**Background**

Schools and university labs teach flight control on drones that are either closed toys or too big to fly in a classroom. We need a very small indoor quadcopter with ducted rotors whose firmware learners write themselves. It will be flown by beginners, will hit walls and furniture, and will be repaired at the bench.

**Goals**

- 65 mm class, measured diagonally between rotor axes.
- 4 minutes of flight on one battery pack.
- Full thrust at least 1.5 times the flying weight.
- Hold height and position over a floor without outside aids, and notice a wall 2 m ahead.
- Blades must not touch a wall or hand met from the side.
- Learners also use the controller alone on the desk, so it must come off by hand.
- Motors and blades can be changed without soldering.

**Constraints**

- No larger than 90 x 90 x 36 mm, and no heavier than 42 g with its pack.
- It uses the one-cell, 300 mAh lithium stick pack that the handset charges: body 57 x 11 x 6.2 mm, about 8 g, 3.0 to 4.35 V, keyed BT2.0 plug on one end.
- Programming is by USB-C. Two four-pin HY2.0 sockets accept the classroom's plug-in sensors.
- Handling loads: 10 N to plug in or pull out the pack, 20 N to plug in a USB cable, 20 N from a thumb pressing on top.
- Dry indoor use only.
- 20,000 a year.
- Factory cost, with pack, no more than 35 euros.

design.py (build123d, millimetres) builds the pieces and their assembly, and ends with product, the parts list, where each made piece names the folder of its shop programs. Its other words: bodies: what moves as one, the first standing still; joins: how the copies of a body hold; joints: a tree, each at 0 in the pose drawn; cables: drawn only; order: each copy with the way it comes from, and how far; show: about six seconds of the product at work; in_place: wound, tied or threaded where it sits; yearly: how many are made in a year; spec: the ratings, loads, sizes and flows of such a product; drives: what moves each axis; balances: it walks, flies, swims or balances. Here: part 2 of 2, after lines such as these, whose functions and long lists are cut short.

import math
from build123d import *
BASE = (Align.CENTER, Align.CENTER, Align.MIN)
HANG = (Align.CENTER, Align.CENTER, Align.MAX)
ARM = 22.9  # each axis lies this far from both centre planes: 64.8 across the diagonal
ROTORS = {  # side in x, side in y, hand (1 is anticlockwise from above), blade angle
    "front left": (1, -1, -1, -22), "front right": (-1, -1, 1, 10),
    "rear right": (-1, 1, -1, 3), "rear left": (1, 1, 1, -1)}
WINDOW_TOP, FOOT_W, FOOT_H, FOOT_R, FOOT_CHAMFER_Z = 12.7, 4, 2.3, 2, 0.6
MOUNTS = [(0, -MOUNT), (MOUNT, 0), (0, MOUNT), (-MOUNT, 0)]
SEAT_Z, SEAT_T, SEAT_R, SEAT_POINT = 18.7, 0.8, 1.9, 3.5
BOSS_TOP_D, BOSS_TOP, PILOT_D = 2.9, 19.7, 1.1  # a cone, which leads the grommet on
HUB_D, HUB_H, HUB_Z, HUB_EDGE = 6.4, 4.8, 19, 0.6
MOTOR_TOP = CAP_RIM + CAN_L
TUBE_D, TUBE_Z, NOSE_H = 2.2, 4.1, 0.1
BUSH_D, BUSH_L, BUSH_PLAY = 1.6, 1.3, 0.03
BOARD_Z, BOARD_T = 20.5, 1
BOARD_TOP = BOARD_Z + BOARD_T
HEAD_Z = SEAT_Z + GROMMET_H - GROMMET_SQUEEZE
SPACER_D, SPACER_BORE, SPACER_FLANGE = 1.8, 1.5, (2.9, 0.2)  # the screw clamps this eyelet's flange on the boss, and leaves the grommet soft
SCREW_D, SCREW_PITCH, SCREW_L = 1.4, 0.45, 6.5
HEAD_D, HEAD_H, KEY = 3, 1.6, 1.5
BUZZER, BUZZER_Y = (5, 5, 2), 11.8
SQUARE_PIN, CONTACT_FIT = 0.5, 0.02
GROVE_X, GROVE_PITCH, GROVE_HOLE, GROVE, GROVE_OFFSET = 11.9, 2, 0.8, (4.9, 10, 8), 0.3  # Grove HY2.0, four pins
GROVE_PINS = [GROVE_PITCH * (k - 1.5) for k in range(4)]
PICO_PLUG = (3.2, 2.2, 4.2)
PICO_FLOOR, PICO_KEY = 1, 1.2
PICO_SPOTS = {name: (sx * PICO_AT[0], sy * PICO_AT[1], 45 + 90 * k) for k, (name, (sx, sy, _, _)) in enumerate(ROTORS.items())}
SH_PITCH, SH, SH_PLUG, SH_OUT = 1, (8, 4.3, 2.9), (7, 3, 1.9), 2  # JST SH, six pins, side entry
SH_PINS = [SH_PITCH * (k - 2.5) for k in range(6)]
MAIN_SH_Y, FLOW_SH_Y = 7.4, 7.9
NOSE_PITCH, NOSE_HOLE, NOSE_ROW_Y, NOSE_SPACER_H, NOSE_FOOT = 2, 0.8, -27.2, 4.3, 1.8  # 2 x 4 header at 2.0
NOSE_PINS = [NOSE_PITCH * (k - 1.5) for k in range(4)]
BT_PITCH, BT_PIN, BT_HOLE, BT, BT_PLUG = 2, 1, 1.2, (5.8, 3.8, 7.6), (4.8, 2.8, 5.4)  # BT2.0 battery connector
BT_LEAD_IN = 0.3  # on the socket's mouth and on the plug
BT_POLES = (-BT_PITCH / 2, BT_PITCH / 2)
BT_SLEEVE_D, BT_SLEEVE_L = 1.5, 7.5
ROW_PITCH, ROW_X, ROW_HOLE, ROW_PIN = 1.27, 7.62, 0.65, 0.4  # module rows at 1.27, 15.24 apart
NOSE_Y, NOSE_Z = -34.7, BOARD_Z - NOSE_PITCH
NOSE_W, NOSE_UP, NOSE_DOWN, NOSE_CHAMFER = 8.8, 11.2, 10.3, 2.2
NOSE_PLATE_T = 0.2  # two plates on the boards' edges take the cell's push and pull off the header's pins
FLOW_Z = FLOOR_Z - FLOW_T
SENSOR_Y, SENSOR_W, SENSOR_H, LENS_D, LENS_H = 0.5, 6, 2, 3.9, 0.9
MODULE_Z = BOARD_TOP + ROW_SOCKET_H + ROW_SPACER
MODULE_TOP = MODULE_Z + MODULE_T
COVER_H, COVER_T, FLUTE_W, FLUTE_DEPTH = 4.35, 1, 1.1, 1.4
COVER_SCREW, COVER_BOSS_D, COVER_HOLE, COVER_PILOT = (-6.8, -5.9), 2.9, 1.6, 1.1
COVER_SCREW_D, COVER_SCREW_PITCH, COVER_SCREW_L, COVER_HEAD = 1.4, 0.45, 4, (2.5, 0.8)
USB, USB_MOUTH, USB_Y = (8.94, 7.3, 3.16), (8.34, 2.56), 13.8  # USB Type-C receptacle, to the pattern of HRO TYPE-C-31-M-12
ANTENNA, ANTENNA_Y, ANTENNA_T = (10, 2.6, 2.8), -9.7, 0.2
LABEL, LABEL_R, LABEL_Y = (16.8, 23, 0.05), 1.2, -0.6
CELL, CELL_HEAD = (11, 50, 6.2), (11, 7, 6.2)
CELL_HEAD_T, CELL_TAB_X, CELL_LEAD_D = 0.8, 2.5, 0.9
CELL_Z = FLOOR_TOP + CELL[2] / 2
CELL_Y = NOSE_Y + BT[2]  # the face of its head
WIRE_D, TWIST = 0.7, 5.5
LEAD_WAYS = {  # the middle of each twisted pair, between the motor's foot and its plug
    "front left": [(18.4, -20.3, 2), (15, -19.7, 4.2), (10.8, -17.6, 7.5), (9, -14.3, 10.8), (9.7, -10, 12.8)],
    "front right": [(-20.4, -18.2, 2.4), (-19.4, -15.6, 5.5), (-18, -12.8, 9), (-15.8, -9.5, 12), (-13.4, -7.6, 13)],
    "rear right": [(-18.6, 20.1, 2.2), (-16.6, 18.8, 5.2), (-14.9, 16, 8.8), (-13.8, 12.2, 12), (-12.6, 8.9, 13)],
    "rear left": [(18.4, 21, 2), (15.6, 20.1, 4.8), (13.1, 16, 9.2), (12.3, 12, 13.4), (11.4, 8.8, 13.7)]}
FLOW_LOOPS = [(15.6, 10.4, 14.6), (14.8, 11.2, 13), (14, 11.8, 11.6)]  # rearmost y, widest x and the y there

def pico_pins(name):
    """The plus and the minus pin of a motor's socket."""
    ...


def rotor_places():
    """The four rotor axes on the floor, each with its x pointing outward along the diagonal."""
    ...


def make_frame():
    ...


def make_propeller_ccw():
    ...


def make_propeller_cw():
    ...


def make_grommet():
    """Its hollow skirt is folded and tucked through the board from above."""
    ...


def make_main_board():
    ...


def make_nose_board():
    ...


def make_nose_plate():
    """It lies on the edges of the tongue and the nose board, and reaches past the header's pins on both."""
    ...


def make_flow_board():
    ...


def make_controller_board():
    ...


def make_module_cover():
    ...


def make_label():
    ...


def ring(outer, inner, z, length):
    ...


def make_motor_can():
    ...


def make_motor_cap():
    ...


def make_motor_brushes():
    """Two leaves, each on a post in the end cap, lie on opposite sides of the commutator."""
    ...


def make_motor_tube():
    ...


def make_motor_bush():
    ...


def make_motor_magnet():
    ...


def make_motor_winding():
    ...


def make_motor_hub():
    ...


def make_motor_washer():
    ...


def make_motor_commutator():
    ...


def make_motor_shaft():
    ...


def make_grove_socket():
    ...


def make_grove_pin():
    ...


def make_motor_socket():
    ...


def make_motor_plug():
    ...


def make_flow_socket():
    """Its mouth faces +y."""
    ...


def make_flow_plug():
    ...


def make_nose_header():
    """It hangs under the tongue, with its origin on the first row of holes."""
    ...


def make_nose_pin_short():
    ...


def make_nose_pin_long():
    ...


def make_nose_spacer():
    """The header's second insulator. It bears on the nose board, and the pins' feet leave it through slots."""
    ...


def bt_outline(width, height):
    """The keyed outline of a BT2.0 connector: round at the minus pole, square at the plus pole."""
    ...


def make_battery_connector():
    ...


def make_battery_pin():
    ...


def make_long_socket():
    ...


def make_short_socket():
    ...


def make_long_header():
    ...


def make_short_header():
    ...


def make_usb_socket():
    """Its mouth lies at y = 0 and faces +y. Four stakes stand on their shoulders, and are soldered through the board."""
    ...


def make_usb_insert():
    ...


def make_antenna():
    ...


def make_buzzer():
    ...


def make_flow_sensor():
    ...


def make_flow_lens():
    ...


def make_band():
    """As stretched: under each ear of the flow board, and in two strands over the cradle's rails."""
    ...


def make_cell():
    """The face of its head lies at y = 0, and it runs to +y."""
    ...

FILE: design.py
def make_cell_head():
    """A cap over the pouch's tabs, which carries the plug."""
    with BuildPart() as head:
        Box(*CELL_HEAD, align=(Align.CENTER, Align.MIN, Align.CENTER))
        fillet(head.edges().filter_by(Axis.Y), 0.8)
        chamfer(head.edges().group_by(Axis.Y)[0], 0.4)
        with BuildSketch(Plane.XZ.offset(-CELL_HEAD[1])):
            RectangleRounded(CELL_HEAD[0] - 2 * CELL_HEAD_T, CELL_HEAD[2] - 2 * CELL_HEAD_T, 0.4)
        extrude(amount=CELL_HEAD[1] - CELL_HEAD_T, mode=Mode.SUBTRACT)
        with BuildSketch(Plane.XZ), GridLocations(BT_PITCH, 0, 2, 1):
            Circle(BT_SLEEVE_D / 2)
        extrude(amount=-CELL_HEAD_T, mode=Mode.SUBTRACT)
    return head.part


def make_cell_plug():
    with BuildPart() as plug:
        extrude(bt_outline(*BT_PLUG[:2]), amount=BT_PLUG[2])
        chamfer(plug.edges().group_by(Axis.Z)[0], BT_LEAD_IN)
        with GridLocations(BT_PITCH, 0, 2, 1):
            Hole((BT_SLEEVE_D - CONTACT_FIT) / 2)
    return plug.part


def make_cell_contact():
    return ring(BT_SLEEVE_D, BT_PIN - CONTACT_FIT, 0, BT_SLEEVE_L)


def screw_blank(diameter, length, head_d, head_h):
    with BuildPart() as blank:
        Cylinder(head_d / 2, head_h, align=BASE)
        fillet(blank.edges().sort_by(Axis.Z)[-1], 0.25)
        Cylinder(diameter / 2, length, align=HANG)
        chamfer(blank.edges().sort_by(Axis.Z)[0], 0.25)
    return blank.part


def make_board_screw():
    with BuildPart() as screw:
        add(screw_blank(SCREW_D, SCREW_L, HEAD_D, HEAD_H))
        with BuildSketch(Plane.XY.offset(HEAD_H)):
            RegularPolygon(KEY / 2, 6, major_radius=False)
        extrude(amount=-0.6 * HEAD_H, mode=Mode.SUBTRACT)
    return screw.part


def make_cover_screw():
    with BuildPart() as screw:
        add(screw_blank(COVER_SCREW_D, COVER_SCREW_L, *COVER_HEAD))
        with Locations((0, 0, COVER_HEAD[1])), PolarLocations(0, 2, 0, 180):
            Box(1.5, 0.35, 0.6, align=HANG, mode=Mode.SUBTRACT)
    return screw.part


def make_spacer():
    with BuildPart() as spacer:
        Cylinder(SPACER_D / 2, HEAD_Z - BOSS_TOP, align=BASE)
        Cylinder(SPACER_FLANGE[0] / 2, SPACER_FLANGE[1], align=BASE)
        Hole(SPACER_BORE / 2)
    return spacer.part


# ---------------------------------------------------------------- leads

def motor_leads(name):
    """A twisted pair from the end cap, out beside the foot, to the motor's plug."""
    sx, sy, hand, _ = ROTORS[name]
    inward, along = Vector(-sx, -sy, 0).normalized(), Vector(-sy, sx, 0).normalized()
    start = Vector(sx * ARM, sy * ARM, FOOT_H) + inward * (FOOT_W / 2 + WIRE_D)
    mouth = BOARD_Z - PICO_FLOOR - PICO_PLUG[2]
    way = Edge.make_spline([Vector(p) for p in LEAD_WAYS[name]])
    steps = 4 * round(way.length / TWIST)
    leads = []
    for pin, colour in zip(pico_pins(name), ("white", "black") if hand > 0 else ("red", "blue")):
        side = math.copysign(1, way.tangent_at(1).cross(Vector(0, 0, 1)).dot(Vector(pin) - Vector(PICO_SPOTS[name][:2])))
        points = []
        for k in range(steps + 1):
            ahead = way.tangent_at(k / steps)
            across = ahead.cross(Vector(0, 0, 1)).normalized()
            turn = k * math.pi / 2
            out = (across * math.cos(turn) + ahead.cross(across) * math.sin(turn)) * side
            points.append((way.position_at(k / steps) + out * WIRE_D / 2, ahead + ahead.cross(out) * (math.pi * WIRE_D / TWIST)))
        first = start + along * (WIRE_D / 2 * math.copysign(1, along.dot(points[0][0] - way.position_at(0))))
        points = [(first, Vector(0, 0, -1)), *points, (Vector(*pin, mouth + 0.5), Vector(0, 0, 1))]
        leads.append({"d": WIRE_D, "finish": f"{colour} plastic", "through": [["airframe", list(p), list(d)] for p, d in points]})
    return leads


def flow_leads():
    """Six wires, three round each side of the cell."""
    leads, mouth = [], SH[1] / 2 + SH_OUT - 0.5
    for side in (1, -1):
        for k, (rear, wide, y) in enumerate(FLOW_LOOPS):
            x = side * SH_PINS[3 + k]
            points = [((x, FLOW_SH_Y + mouth, FLOW_Z - SH[2] / 2), (0, 1, 0)), ((x + side * 3, rear, 6), (side, 0, 0.15)),
                      ((side * wide, y, 11.4), (0, 0, 1)), ((side * 6.4, rear - 0.8, 16.4), (-side, 0, 0.6)),
                      ((x, MAIN_SH_Y + mouth, BOARD_Z - SH[2] / 2), (0, -1, 0))]
            leads.append({"d": WIRE_D, "finish": "black plastic", "through": [["airframe", list(p), list(d)] for p, d in points]})
    return leads


def cell_leads():
    """Inside the cell's head, from each contact to a tab of the pouch."""
    start, end = CELL_Y - BT_PLUG[2] + BT_SLEEVE_L, CELL_Y + CELL_HEAD[1]
    return [{"d": CELL_LEAD_D, "finish": f"{colour} rubber",
             "through": [["airframe", [x, start, CELL_Z], [0, 1, 0]], ["airframe", [math.copysign(CELL_TAB_X, x), end, CELL_Z], [0, 1, 0]]]}
            for x, colour in zip(BT_POLES, ("red", "black"))]


if __name__ == "__main__":
    frame, grommet, spacer, board_screw = make_frame(), make_grommet(), make_spacer(), make_board_screw()
    cw, ccw = make_propeller_cw(), make_propeller_ccw()
    can, cap, brushes, tube, bush, magnet = make_motor_can(), make_motor_cap(), make_motor_brushes(), make_motor_tube(), make_motor_bush(), make_motor_magnet()
    shaft, winding, hub, commutator, washer = make_motor_shaft(), make_motor_winding(), make_motor_hub(), make_motor_commutator(), make_motor_washer()
    grove, grove_pin, motor_socket, motor_plug = make_grove_socket(), make_grove_pin(), make_motor_socket(), make_motor_plug()
    flow_socket, flow_plug = make_flow_socket(), make_flow_plug()
    short_pin, long_pin, battery_pin, cell_contact = make_nose_pin_short(), make_nose_pin_long(), make_battery_pin(), make_cell_contact()
    nose_plate = make_nose_plate()

    motors = [Location((0, 0, FOOT_H)) * place for place in rotor_places()]
    props = [Location((sx * ARM, sy * ARM, HUB_Z), angle) for sx, sy, _, angle in ROTORS.values()]
    groves = [Location((GROVE_X, 0, BOARD_TOP)), Location((-GROVE_X, 0, BOARD_TOP), 180)]
    picos = [Location((x, y, BOARD_Z), angle) * Rotation(180, 0, 0) for x, y, angle in PICO_SPOTS.values()]
    flows = [Location((0, MAIN_SH_Y, BOARD_Z), (0, 180, 0)), Location((0, FLOW_SH_Y, FLOW_Z), (0, 180, 0))]
    battery = Location((0, NOSE_Y, CELL_Z), (-90, 0, 180))
    assembly = Compound(children=[
        Location() * frame,  # Frame-1
        *[place * cw for place in props[::2]],  # Propeller CW
        *[place * ccw for place in props[1::2]],  # Propeller CCW
        *[place * can for place in motors],  # Motor can
        *[place * cap for place in motors[::2]],  # Motor cap black
        *[place * make_motor_cap() for place in motors[1::2]],  # Motor cap pale
        *[place * brushes for place in motors],  # Motor brushes
        *[place * tube for place in motors],  # Motor tube
        *[place * Location((0, 0, z)) * bush for place in motors for z in (TUBE_Z, MOTOR_TOP + NOSE_H - BUSH_L)],  # Motor bush
        *[place * magnet for place in motors],  # Motor magnet
        *[place * shaft for place in motors],  # Motor shaft
        *[place * winding for place in motors],  # Motor winding
        *[place * hub for place in motors],  # Motor hub
        *[place * commutator for place in motors],  # Motor commutator
        *[place * washer for place in motors],  # Motor washer
        Location((0, 0, BOARD_Z)) * make_main_board(),  # Main board-1
        *[Location((x, y, SEAT_Z)) * grommet for x, y in MOUNTS],  # Grommet
        *[Location((x, y, BOSS_TOP)) * spacer for x, y in MOUNTS],  # Spacer
        *[Location((x, y, HEAD_Z)) * board_screw for x, y in MOUNTS],  # Board screw
        groves[0] * grove,  # Grove socket red-1
        groves[1] * make_grove_socket(),  # Grove socket black-1
        *[place * Location((0, y, 0)) * grove_pin for place in groves for y in GROVE_PINS],  # Grove pin
        *[place * motor_socket for place in picos],  # Motor socket
        *[place * motor_plug for place in picos],  # Motor plug
        *[place * flow_socket for place in flows],  # Flow socket
        *[place * flow_plug for place in flows],  # Flow plug
        Location((0, NOSE_ROW_Y, BOARD_Z)) * make_nose_header(),  # Nose header-1
        *[Location((x, NOSE_ROW_Y, BOARD_Z)) * short_pin for x in NOSE_PINS],  # Nose pin short
        *[Location((x, NOSE_ROW_Y, BOARD_Z)) * long_pin for x in NOSE_PINS],  # Nose pin long
        Location((ROW_X, 0, BOARD_TOP)) * make_long_socket(),  # Long socket-1
        Location((-ROW_X, 0, BOARD_TOP)) * make_short_socket(),  # Short socket-1
        Location((0, BUZZER_Y, BOARD_TOP)) * make_buzzer(),  # Buzzer-1
        Location((0, NOSE_Y, NOSE_Z), (90, 0, 0)) * make_nose_board(),  # Nose board-1
        Location((0, NOSE_Y, NOSE_Z), (-90, 0, 0)) * make_nose_spacer(),  # Nose spacer-1
        *[Location((side * (NOSE_W + NOSE_PLATE_T) / 2, NOSE_Y, BOARD_TOP)) * nose_plate for side in (1, -1)],  # Nose plate
        battery * make_battery_connector(),  # Battery connector-1
        *[battery * Location((x, 0, 0)) * battery_pin for x in BT_POLES],  # Battery pin
        Location((0, 0, FLOW_Z)) * make_flow_board(),  # Flow board-1
        Location((0, SENSOR_Y, FLOW_Z), (0, 180, 0)) * make_flow_sensor(),  # Flow sensor-1
        Location((0, SENSOR_Y, FLOW_Z - SENSOR_H), (0, 180, 0)) * make_flow_lens(),  # Flow lens-1
        Location() * make_band(),  # Band-1
        Location((0, 0, MODULE_Z)) * make_controller_board(),  # Controller board-1
        Location((ROW_X, 0, MODULE_Z)) * make_long_header(),  # Long header-1
        Location((-ROW_X, 0, MODULE_Z)) * make_short_header(),  # Short header-1
        Location((0, USB_Y, MODULE_TOP)) * make_usb_socket(),  # USB socket-1
        Location((0, USB_Y, MODULE_TOP)) * make_usb_insert(),  # USB insert-1
        Location((0, ANTENNA_Y, MODULE_TOP)) * make_antenna(),  # Antenna-1
        Location((0, 0, MODULE_TOP)) * make_module_cover(),  # Module cover-1
        Location((*COVER_SCREW, MODULE_Z), (180, 0, 0)) * make_cover_screw(),  # Cover screw-1
        Location((0, LABEL_Y, MODULE_TOP + COVER_H)) * make_label(),  # Label-1
        Location((0, CELL_Y, CELL_Z)) * make_cell(),  # Cell-1
        Location((0, CELL_Y, CELL_Z)) * make_cell_head(),  # Cell head-1
        battery * Location((0, 0, BT[2] - BT_PLUG[2])) * make_cell_plug(),  # Cell plug-1
        *[battery * Location((x, 0, BT[2] - BT_PLUG[2])) * cell_contact for x in BT_POLES],  # Cell contact
    ])


# ---------------------------------------------------------------- product

MOTOR = "coreless motor 716, 7 x 16, shaft 0.8, 3.7 V, 17600 rpm/V"
GROVE_NAME = "Grove socket HY2.0, 4 pins, upright"
HEADER_NAME = "board-to-board pin header 2x4, 2 mm pitch, angled, through-hole to surface mount"
BT_NAME = "battery connector BT2.0, 9 A"
USB_NAME = "USB-C receptacle, 16 pins, four through-hole stakes (HRO TYPE-C-31-M-12)"
FLOW_NAME = "optical flow sensor PMW3901MB with lens"
CELL_NAME = "lithium polymer stick cell 1S 3.8 V 300 mAh 75C with BT2.0 plug"
UP, DOWN, FRONT, REAR = [0, 0, 1], [0, 0, -1], [0, -1, 0], [0, 1, 0]
LEFT, RIGHT = [1, 0, 0], [-1, 0, 0]


def bought(name, material, finish, grams):
    return {"bought": name, "material": material, "finish": finish, "grams": grams}


def forming_screw(head, diameter, pitch, length, grams):
    return {**bought(f"thread-forming screw {diameter} x {length} for plastics, {head}", "steel", "nickel", grams),
            "threads": [{"male": True, "d": diameter, "pitch": -pitch, "from": [0, 0, 0], "to": [0, 0, -length]}]}


def put(names, way=None, travel=10):
    return {"put": names, "from": way, "travel": travel} if way else {"put": names}


def copies(piece, first, last):
    return [f"{piece}-{n}" for n in range(first, last + 1)]


def four(piece):
    return copies(piece, 1, 4)


def by_hand(n, cw, ccw):
    """The copy at rotor n of a piece that differs with the hand."""
    return f"{cw if n % 2 else ccw}-{(n + 1) // 2}"


def stator(n):
    return [*(f"Motor {part}-{n}" for part in ("can", "brushes", "tube", "magnet")), by_hand(n, "Motor cap black", "Motor cap pale"), f"Motor bush-{2 * n - 1}", f"Motor bush-{2 * n}"]


def armature(n):
    return [f"Motor {part}-{n}" for part in ("shaft", "winding", "hub", "commutator", "washer")]


PROPS = [by_hand(n, "Propeller CW", "Propeller CCW") for n in range(1, 5)]
GROVE_SETS = {"Grove socket red-1": copies("Grove pin", 1, 4), "Grove socket black-1": copies("Grove pin", 5, 8)}
HEADER_PINS = four("Nose pin short") + four("Nose pin long")
BATTERY_PINS, CELL_CONTACTS = copies("Battery pin", 1, 2), copies("Cell contact", 1, 2)
NOSE_PLATES = copies("Nose plate", 1, 2)
NUMBERED = list(enumerate(ROTORS.items(), 1))

product = {
    "name": "Stamp Fly programmable quadcopter",
    "yearly": 20000,
    "pieces": {
        "Frame": {"folder": "frame", "material": "PP", "finish": "translucent #f0f2f2 plastic"},
        "Propeller CW": {"folder": "propeller_cw", "material": "PA6", "finish": "clear #f01e08 plastic"},
        "Propeller CCW": {"folder": "propeller_ccw", "material": "PA6", "finish": "clear #f01e08 plastic"},
        "Grommet": {"folder": "grommet", "material": "silicone", "finish": "#1468e8 rubber"},
        "Main board": {"folder": "main_board", "material": "FR4", "finish": "black solder mask"},
        "Nose board": {"folder": "nose_board", "material": "FR4", "finish": "black solder mask"},
        "Flow board": {"folder": "flow_board", "material": "FR4", "finish": "black solder mask"},
        "Controller board": {"folder": "controller_board", "material": "FR4", "finish": "black solder mask"},
        "Module cover": {"folder": "module_cover", "material": "PC-ABS", "finish": "#ff8514 plastic"},
        "Label": {"folder": "label", "material": "PET", "finish": "white plastic"},
        "Nose plate": {"folder": "nose_plate", "material": "brass", "finish": "tin"},
        "Motor can": bought(MOTOR, "steel", "nickel", 0.8),
        "Motor cap black": bought(MOTOR, "PBT", "black plastic", 0.06),
        "Motor cap pale": bought(MOTOR, "PBT", "#cfccb4 plastic", 0.06),
        "Motor brushes": bought(MOTOR, "phosphor bronze", "gold", 0.006),
        "Motor tube": bought(MOTOR, "steel", "steel", 0.15),
        "Motor bush": bought(MOTOR, "sintered bronze", "bronze", 0.01),
        "Motor magnet": bought(MOTOR, "NdFeB", "nickel", 1.3),
        "Motor shaft": bought(MOTOR, "stainless steel", "steel", 0.08),
        "Motor winding": bought(MOTOR, "copper", "copper", 0.45),
        "Motor hub": bought(MOTOR, "PBT", "white plastic", 0.02),
        "Motor commutator": bought(MOTOR, "copper", "gold", 0.01),
        "Motor washer": bought(MOTOR, "PTFE", "white plastic", 0.001),
        "Board screw": forming_screw(f"socket head {HEAD_D} across", SCREW_D, SCREW_PITCH, SCREW_L, 0.14),
        "Cover screw": forming_screw("pan head", COVER_SCREW_D, COVER_SCREW_PITCH, COVER_SCREW_L, 0.07),
        "Spacer": bought("flanged spacer (eyelet) 1.8 x 1.5 x 3.7, flange 2.9", "stainless steel", "steel", 0.03),
        "Grove socket red": bought(GROVE_NAME, "PA66", "#b8283c plastic", 0.24),
        "Grove socket black": bought(GROVE_NAME, "PA66", "black plastic", 0.24),
        "Grove pin": bought(GROVE_NAME, "brass", "tin", 0.018),
        "Motor socket": bought("wire-to-board socket 1.25 mm, 2 pins, upright", "PA66", "#f2f0e6 plastic", 0.06),
        "Motor plug": bought("crimp plug 1.25 mm, 2 pins", "PA66", "white plastic", 0.04),
        "Flow socket": bought("JST SH socket, 6 pins, side entry", "PA66", "#eeead6 plastic", 0.12),
        "Flow plug": bought("JST SH crimp plug, 6 pins", "PBT", "white plastic", 0.09),
        "Nose header": bought(HEADER_NAME, "PA6T", "black plastic", 0.08),
        "Nose pin short": bought(HEADER_NAME, "brass", "gold", 0.024),
        "Nose pin long": bought(HEADER_NAME, "brass", "gold", 0.032),
        "Nose spacer": bought(HEADER_NAME, "PA6T", "black plastic", 0.16),
        "Battery connector": bought(BT_NAME, "PA66", "white plastic", 0.11),
        "Battery pin": bought(BT_NAME, "brass", "gold", 0.055),
        "Long socket": bought("pin socket 1x17, 1.27 mm pitch, 4.3 high, surface mount", "PA6T", "black plastic", 0.3),
        "Short socket": bought("pin socket 1x11, 1.27 mm pitch, 4.3 high, surface mount", "PA6T", "black plastic", 0.2),
        "Long header": bought("pin header 1x17, 1.27 mm pitch", "PA6T and brass", "black plastic", 0.18),
        "Short header": bought("pin header 1x11, 1.27 mm pitch", "PA6T and brass", "black plastic", 0.12),
        "USB socket": bought(USB_NAME, "stainless steel", "nickel", 0.4),
        "USB insert": bought(USB_NAME, "LCP", "black plastic", 0.1),
        "Antenna": bought("folded metal antenna 2.4 GHz, surface mount", "nickel silver", "nickel", 0.07),
        "Buzzer": bought("magnetic buzzer 5020, 3 V, surface mount", "LCP", "black plastic", 0.12),
        "Flow sensor": bought(FLOW_NAME, "epoxy", "#4a4c4e plastic", 0.12),
        "Flow lens": bought(FLOW_NAME, "PC", "black plastic", 0.02),
        "Band": bought("elastic band, 19 across, 1 x 0.5, clear", "TPU", "#dde8ee rubber", 0.05),
        "Cell": bought(CELL_NAME, "lithium polymer pouch", "#2c2c2e plastic", 7.5),
        "Cell head": bought(CELL_NAME, "ABS", "black plastic", 0.21),
        "Cell plug": bought(CELL_NAME, "PA66", "white plastic", 0.06),
        "Cell contact": bought(CELL_NAME, "brass", "gold", 0.065),
    },
    "bodies": {"airframe": ["Frame-1"], **{f"{name} rotor": [PROPS[n - 1], *armature(n)] for n, (name, _) in NUMBERED}},

    "joins": [
        *[[f"Motor can-{n}", "Frame-1", "press"] for n in range(1, 5)],
        *[[prop, shaft, "press"] for prop, shaft in zip(PROPS, four("Motor shaft"))],
        *[[grommet, "Main board-1", "snap"] for grommet in four("Grommet")],
        *[[part, "Main board-1", "solder"] for part in (*four("Motor socket"), *copies("Grove pin", 1, 8), "Flow socket-1", *HEADER_PINS, *NOSE_PLATES, "Long socket-1", "Short socket-1", "Buzzer-1")],
        *[[part, "Nose board-1", "solder"] for part in (*HEADER_PINS, *BATTERY_PINS, *NOSE_PLATES)],
        *[[part, "Flow board-1", "solder"] for part in ("Flow socket-2", "Flow sensor-1")],
        *[[part, "Controller board-1", "solder"] for part in ("Long header-1", "Short header-1", "USB socket-1", "Antenna-1")],
        ["Label-1", "Module cover-1", "glue"],
        # Plugs hold by their sprung contacts and come apart by hand
        *[[plug, socket, "press"] for plug, socket in zip(four("Motor plug"), four("Motor socket"))],
        ["Flow plug-1", "Flow socket-1", "press"], ["Flow plug-2", "Flow socket-2", "press"],
        ["Long header-1", "Long socket-1", "press"], ["Short header-1", "Short socket-1", "press"],
        *[[pin, contact, "press"] for pin, contact in zip(BATTERY_PINS, CELL_CONTACTS)],
        ["Cell-1", "Frame-1", "press"],  # the cradle's legs and ties spring on it; it slides out by hand
        # The band is stretched by a third and hooked over the ears, not knotted
        ["Band-1", "Frame-1", "tie"], ["Band-1", "Flow board-1", "tie"],
        # Within bought units: pins are barbed, the cell's head is taped on and clips its plug, and the lens comes fitted
        *[[pin, socket, "press"] for socket, pins in GROVE_SETS.items() for pin in pins],
        *[[pin, housing, "press"] for pin in HEADER_PINS for housing in ("Nose header-1", "Nose spacer-1")],
        *[[contact, "Cell plug-1", "press"] for contact in CELL_CONTACTS],
        ["Cell head-1", "Cell-1", "glue"], ["Cell head-1", "Cell plug-1", "glue"], ["Flow lens-1", "Flow sensor-1", "glue"],
    ],
    "joints": [{"name": name, "type": "hinge", "on": "airframe", "moves": f"{name} rotor", "at": [sx * ARM, sy * ARM, FOOT_H + MOTOR_TOP - BUSH_L / 2], "axis": UP}
               for name, (sx, sy, _, _) in ROTORS.items()],
    # 0.54 mN m/A: up to 1.5 A in hover, at about 28,000 rpm; 2.23 A at full throttle, at about 42,000 rpm and twice the thrust
    "drives": [{"joint": name, "by": [f"Motor can-{n}", f"Motor shaft-{n}"], "rated": 0.0008, "peak": 0.0012, "speed": 42000 * 6} for n, (name, _) in NUMBERED],
    "balances": True,
    # Rails
    #   VBAT     cell, 3.0 to 4.35 V, 4.5 A mean, 9 A at full throttle, 15 A with all four motors blocked (0.8 ohm each, 0.07 in the supply):
    #            BT2.0 connector, fast 10 A fuse and cut-off on the nose board, two pins a pole of the nose header
    #   VBAT_IN  VBAT behind the reverse-polarity transistor Q1 and the 10 milliohm shunt R12: the motors, 2.23 A each
    #   +5VOUT   5 V, 0.5 A, stepped up from VBAT by U7 and D3, or from USB: controller module and lamps
    #   +5VEXT   +5VOUT behind the resettable 0.5 A fuse F1: flow board, both Grove sockets
    #   +3V3     the module's step-down converter, 0.4 A: processor, sensors, buzzer; nose and flow board have regulators of their own
    # Motors, each by a twisted pair and a low-side transistor with a gate pull-down and a freewheel diode
    #   front left J1, Q4, G5; front right J4, Q3, G42; rear right J6, Q6, G41; rear left J5, Q5, G10
    # Sensors
    #   SPI (G14, G43, G44): inertial unit, select G46; flow sensor, select G12, by the six-wire cable
    #   I2C (G3, G4): compass, barometer, current monitor, downward range finder; forward range finder by the nose header
    # The cell is charged on the handset, and D3 keeps USB power from it. The current monitor warns before it is flat; the cut-off opens at 2.4 V.
    # The controller stops blocked motors on the monitor's reading; fuse and cut-off clear a short.
    # There are no brakes, encoders or stop button: the handset cuts the motors, and pulling the cell cuts all.
    "cables": [*(lead for name in ROTORS for lead in motor_leads(name)), *flow_leads(), *cell_leads()],
    "order": [
        put(["Frame-1"]),
        *[put([*stator(n), *armature(n)], UP, 25) for n in range(1, 5)],
        {"group": "flow", "steps": [put(["Flow board-1"]), put(["Flow sensor-1", "Flow lens-1"], DOWN), put(["Flow socket-2"], DOWN)]},
        put(["@flow"], DOWN, 15),
        {"put": ["Band-1"], "in_place": "wound"},  # laid over the rails and hooked under the ears
        {"group": "nose", "steps": [put(["Nose board-1"]), put(["Nose header-1", "Nose spacer-1", *HEADER_PINS], REAR), put(["Battery connector-1", *BATTERY_PINS], REAR)]},
        {"group": "main", "steps": [
            put(["Main board-1"]), put(["Long socket-1", "Short socket-1", "Buzzer-1"], UP), put(["Flow socket-1", *four("Motor socket")], DOWN),
            *[put([socket, *pins], UP) for socket, pins in GROVE_SETS.items()],
            put(["@nose"], DOWN, 20), put(["Nose plate-1"], LEFT), put(["Nose plate-2"], RIGHT), put(["Flow plug-1"], REAR), put(four("Grommet"), UP), put(four("Spacer"), DOWN)]},
        put(["@main"], UP, 20),
        put(four("Board screw"), UP),
        put(four("Motor plug"), DOWN, 20),
        put(["Flow plug-2"], REAR),
        {"group": "module", "steps": [
            put(["Controller board-1"]), put(["USB socket-1", "USB insert-1"], UP), put(["Antenna-1"], UP), put(["Long header-1", "Short header-1"], DOWN),
            put(["Module cover-1"], UP), put(["Cover screw-1"], DOWN), put(["Label-1"], UP)]},
        put(["@module"], UP, 15),
        put(PROPS, UP, 15),
        put(["Cell-1", "Cell head-1", "Cell plug-1", *CELL_CONTACTS], REAR, 80),
    ],
    "show": [
        {"light": True, "seconds": 0.5},
        {"move": {name: hand * 360 for name, (_, _, hand, _) in ROTORS.items()}, "seconds": 1.5},
        {"move": {name: hand * 1800 for name, (_, _, hand, _) in ROTORS.items()}, "seconds": 2, "steady": True},
        {"move": {name: hand * (3600 + 360 * sy) for name, (_, sy, hand, _) in ROTORS.items()}, "seconds": 2, "steady": True},
    ],
    "spec": {"size": [81.5, 81.5, 32], "grams": 37.1, "volts": 3.8, "watts": 17, "run_hours": 0.067,
             "loads": [{"on": "Battery connector-1", "newtons": 10, "way": FRONT},  # plugging in the cell
                       {"on": "Battery connector-1", "newtons": 10, "way": REAR},  # pulling it out
                       {"on": "USB socket-1", "newtons": 20, "way": FRONT},  # plugging in a cable
                       {"on": "Module cover-1", "newtons": 20, "way": DOWN}]},  # plugging in the module
}
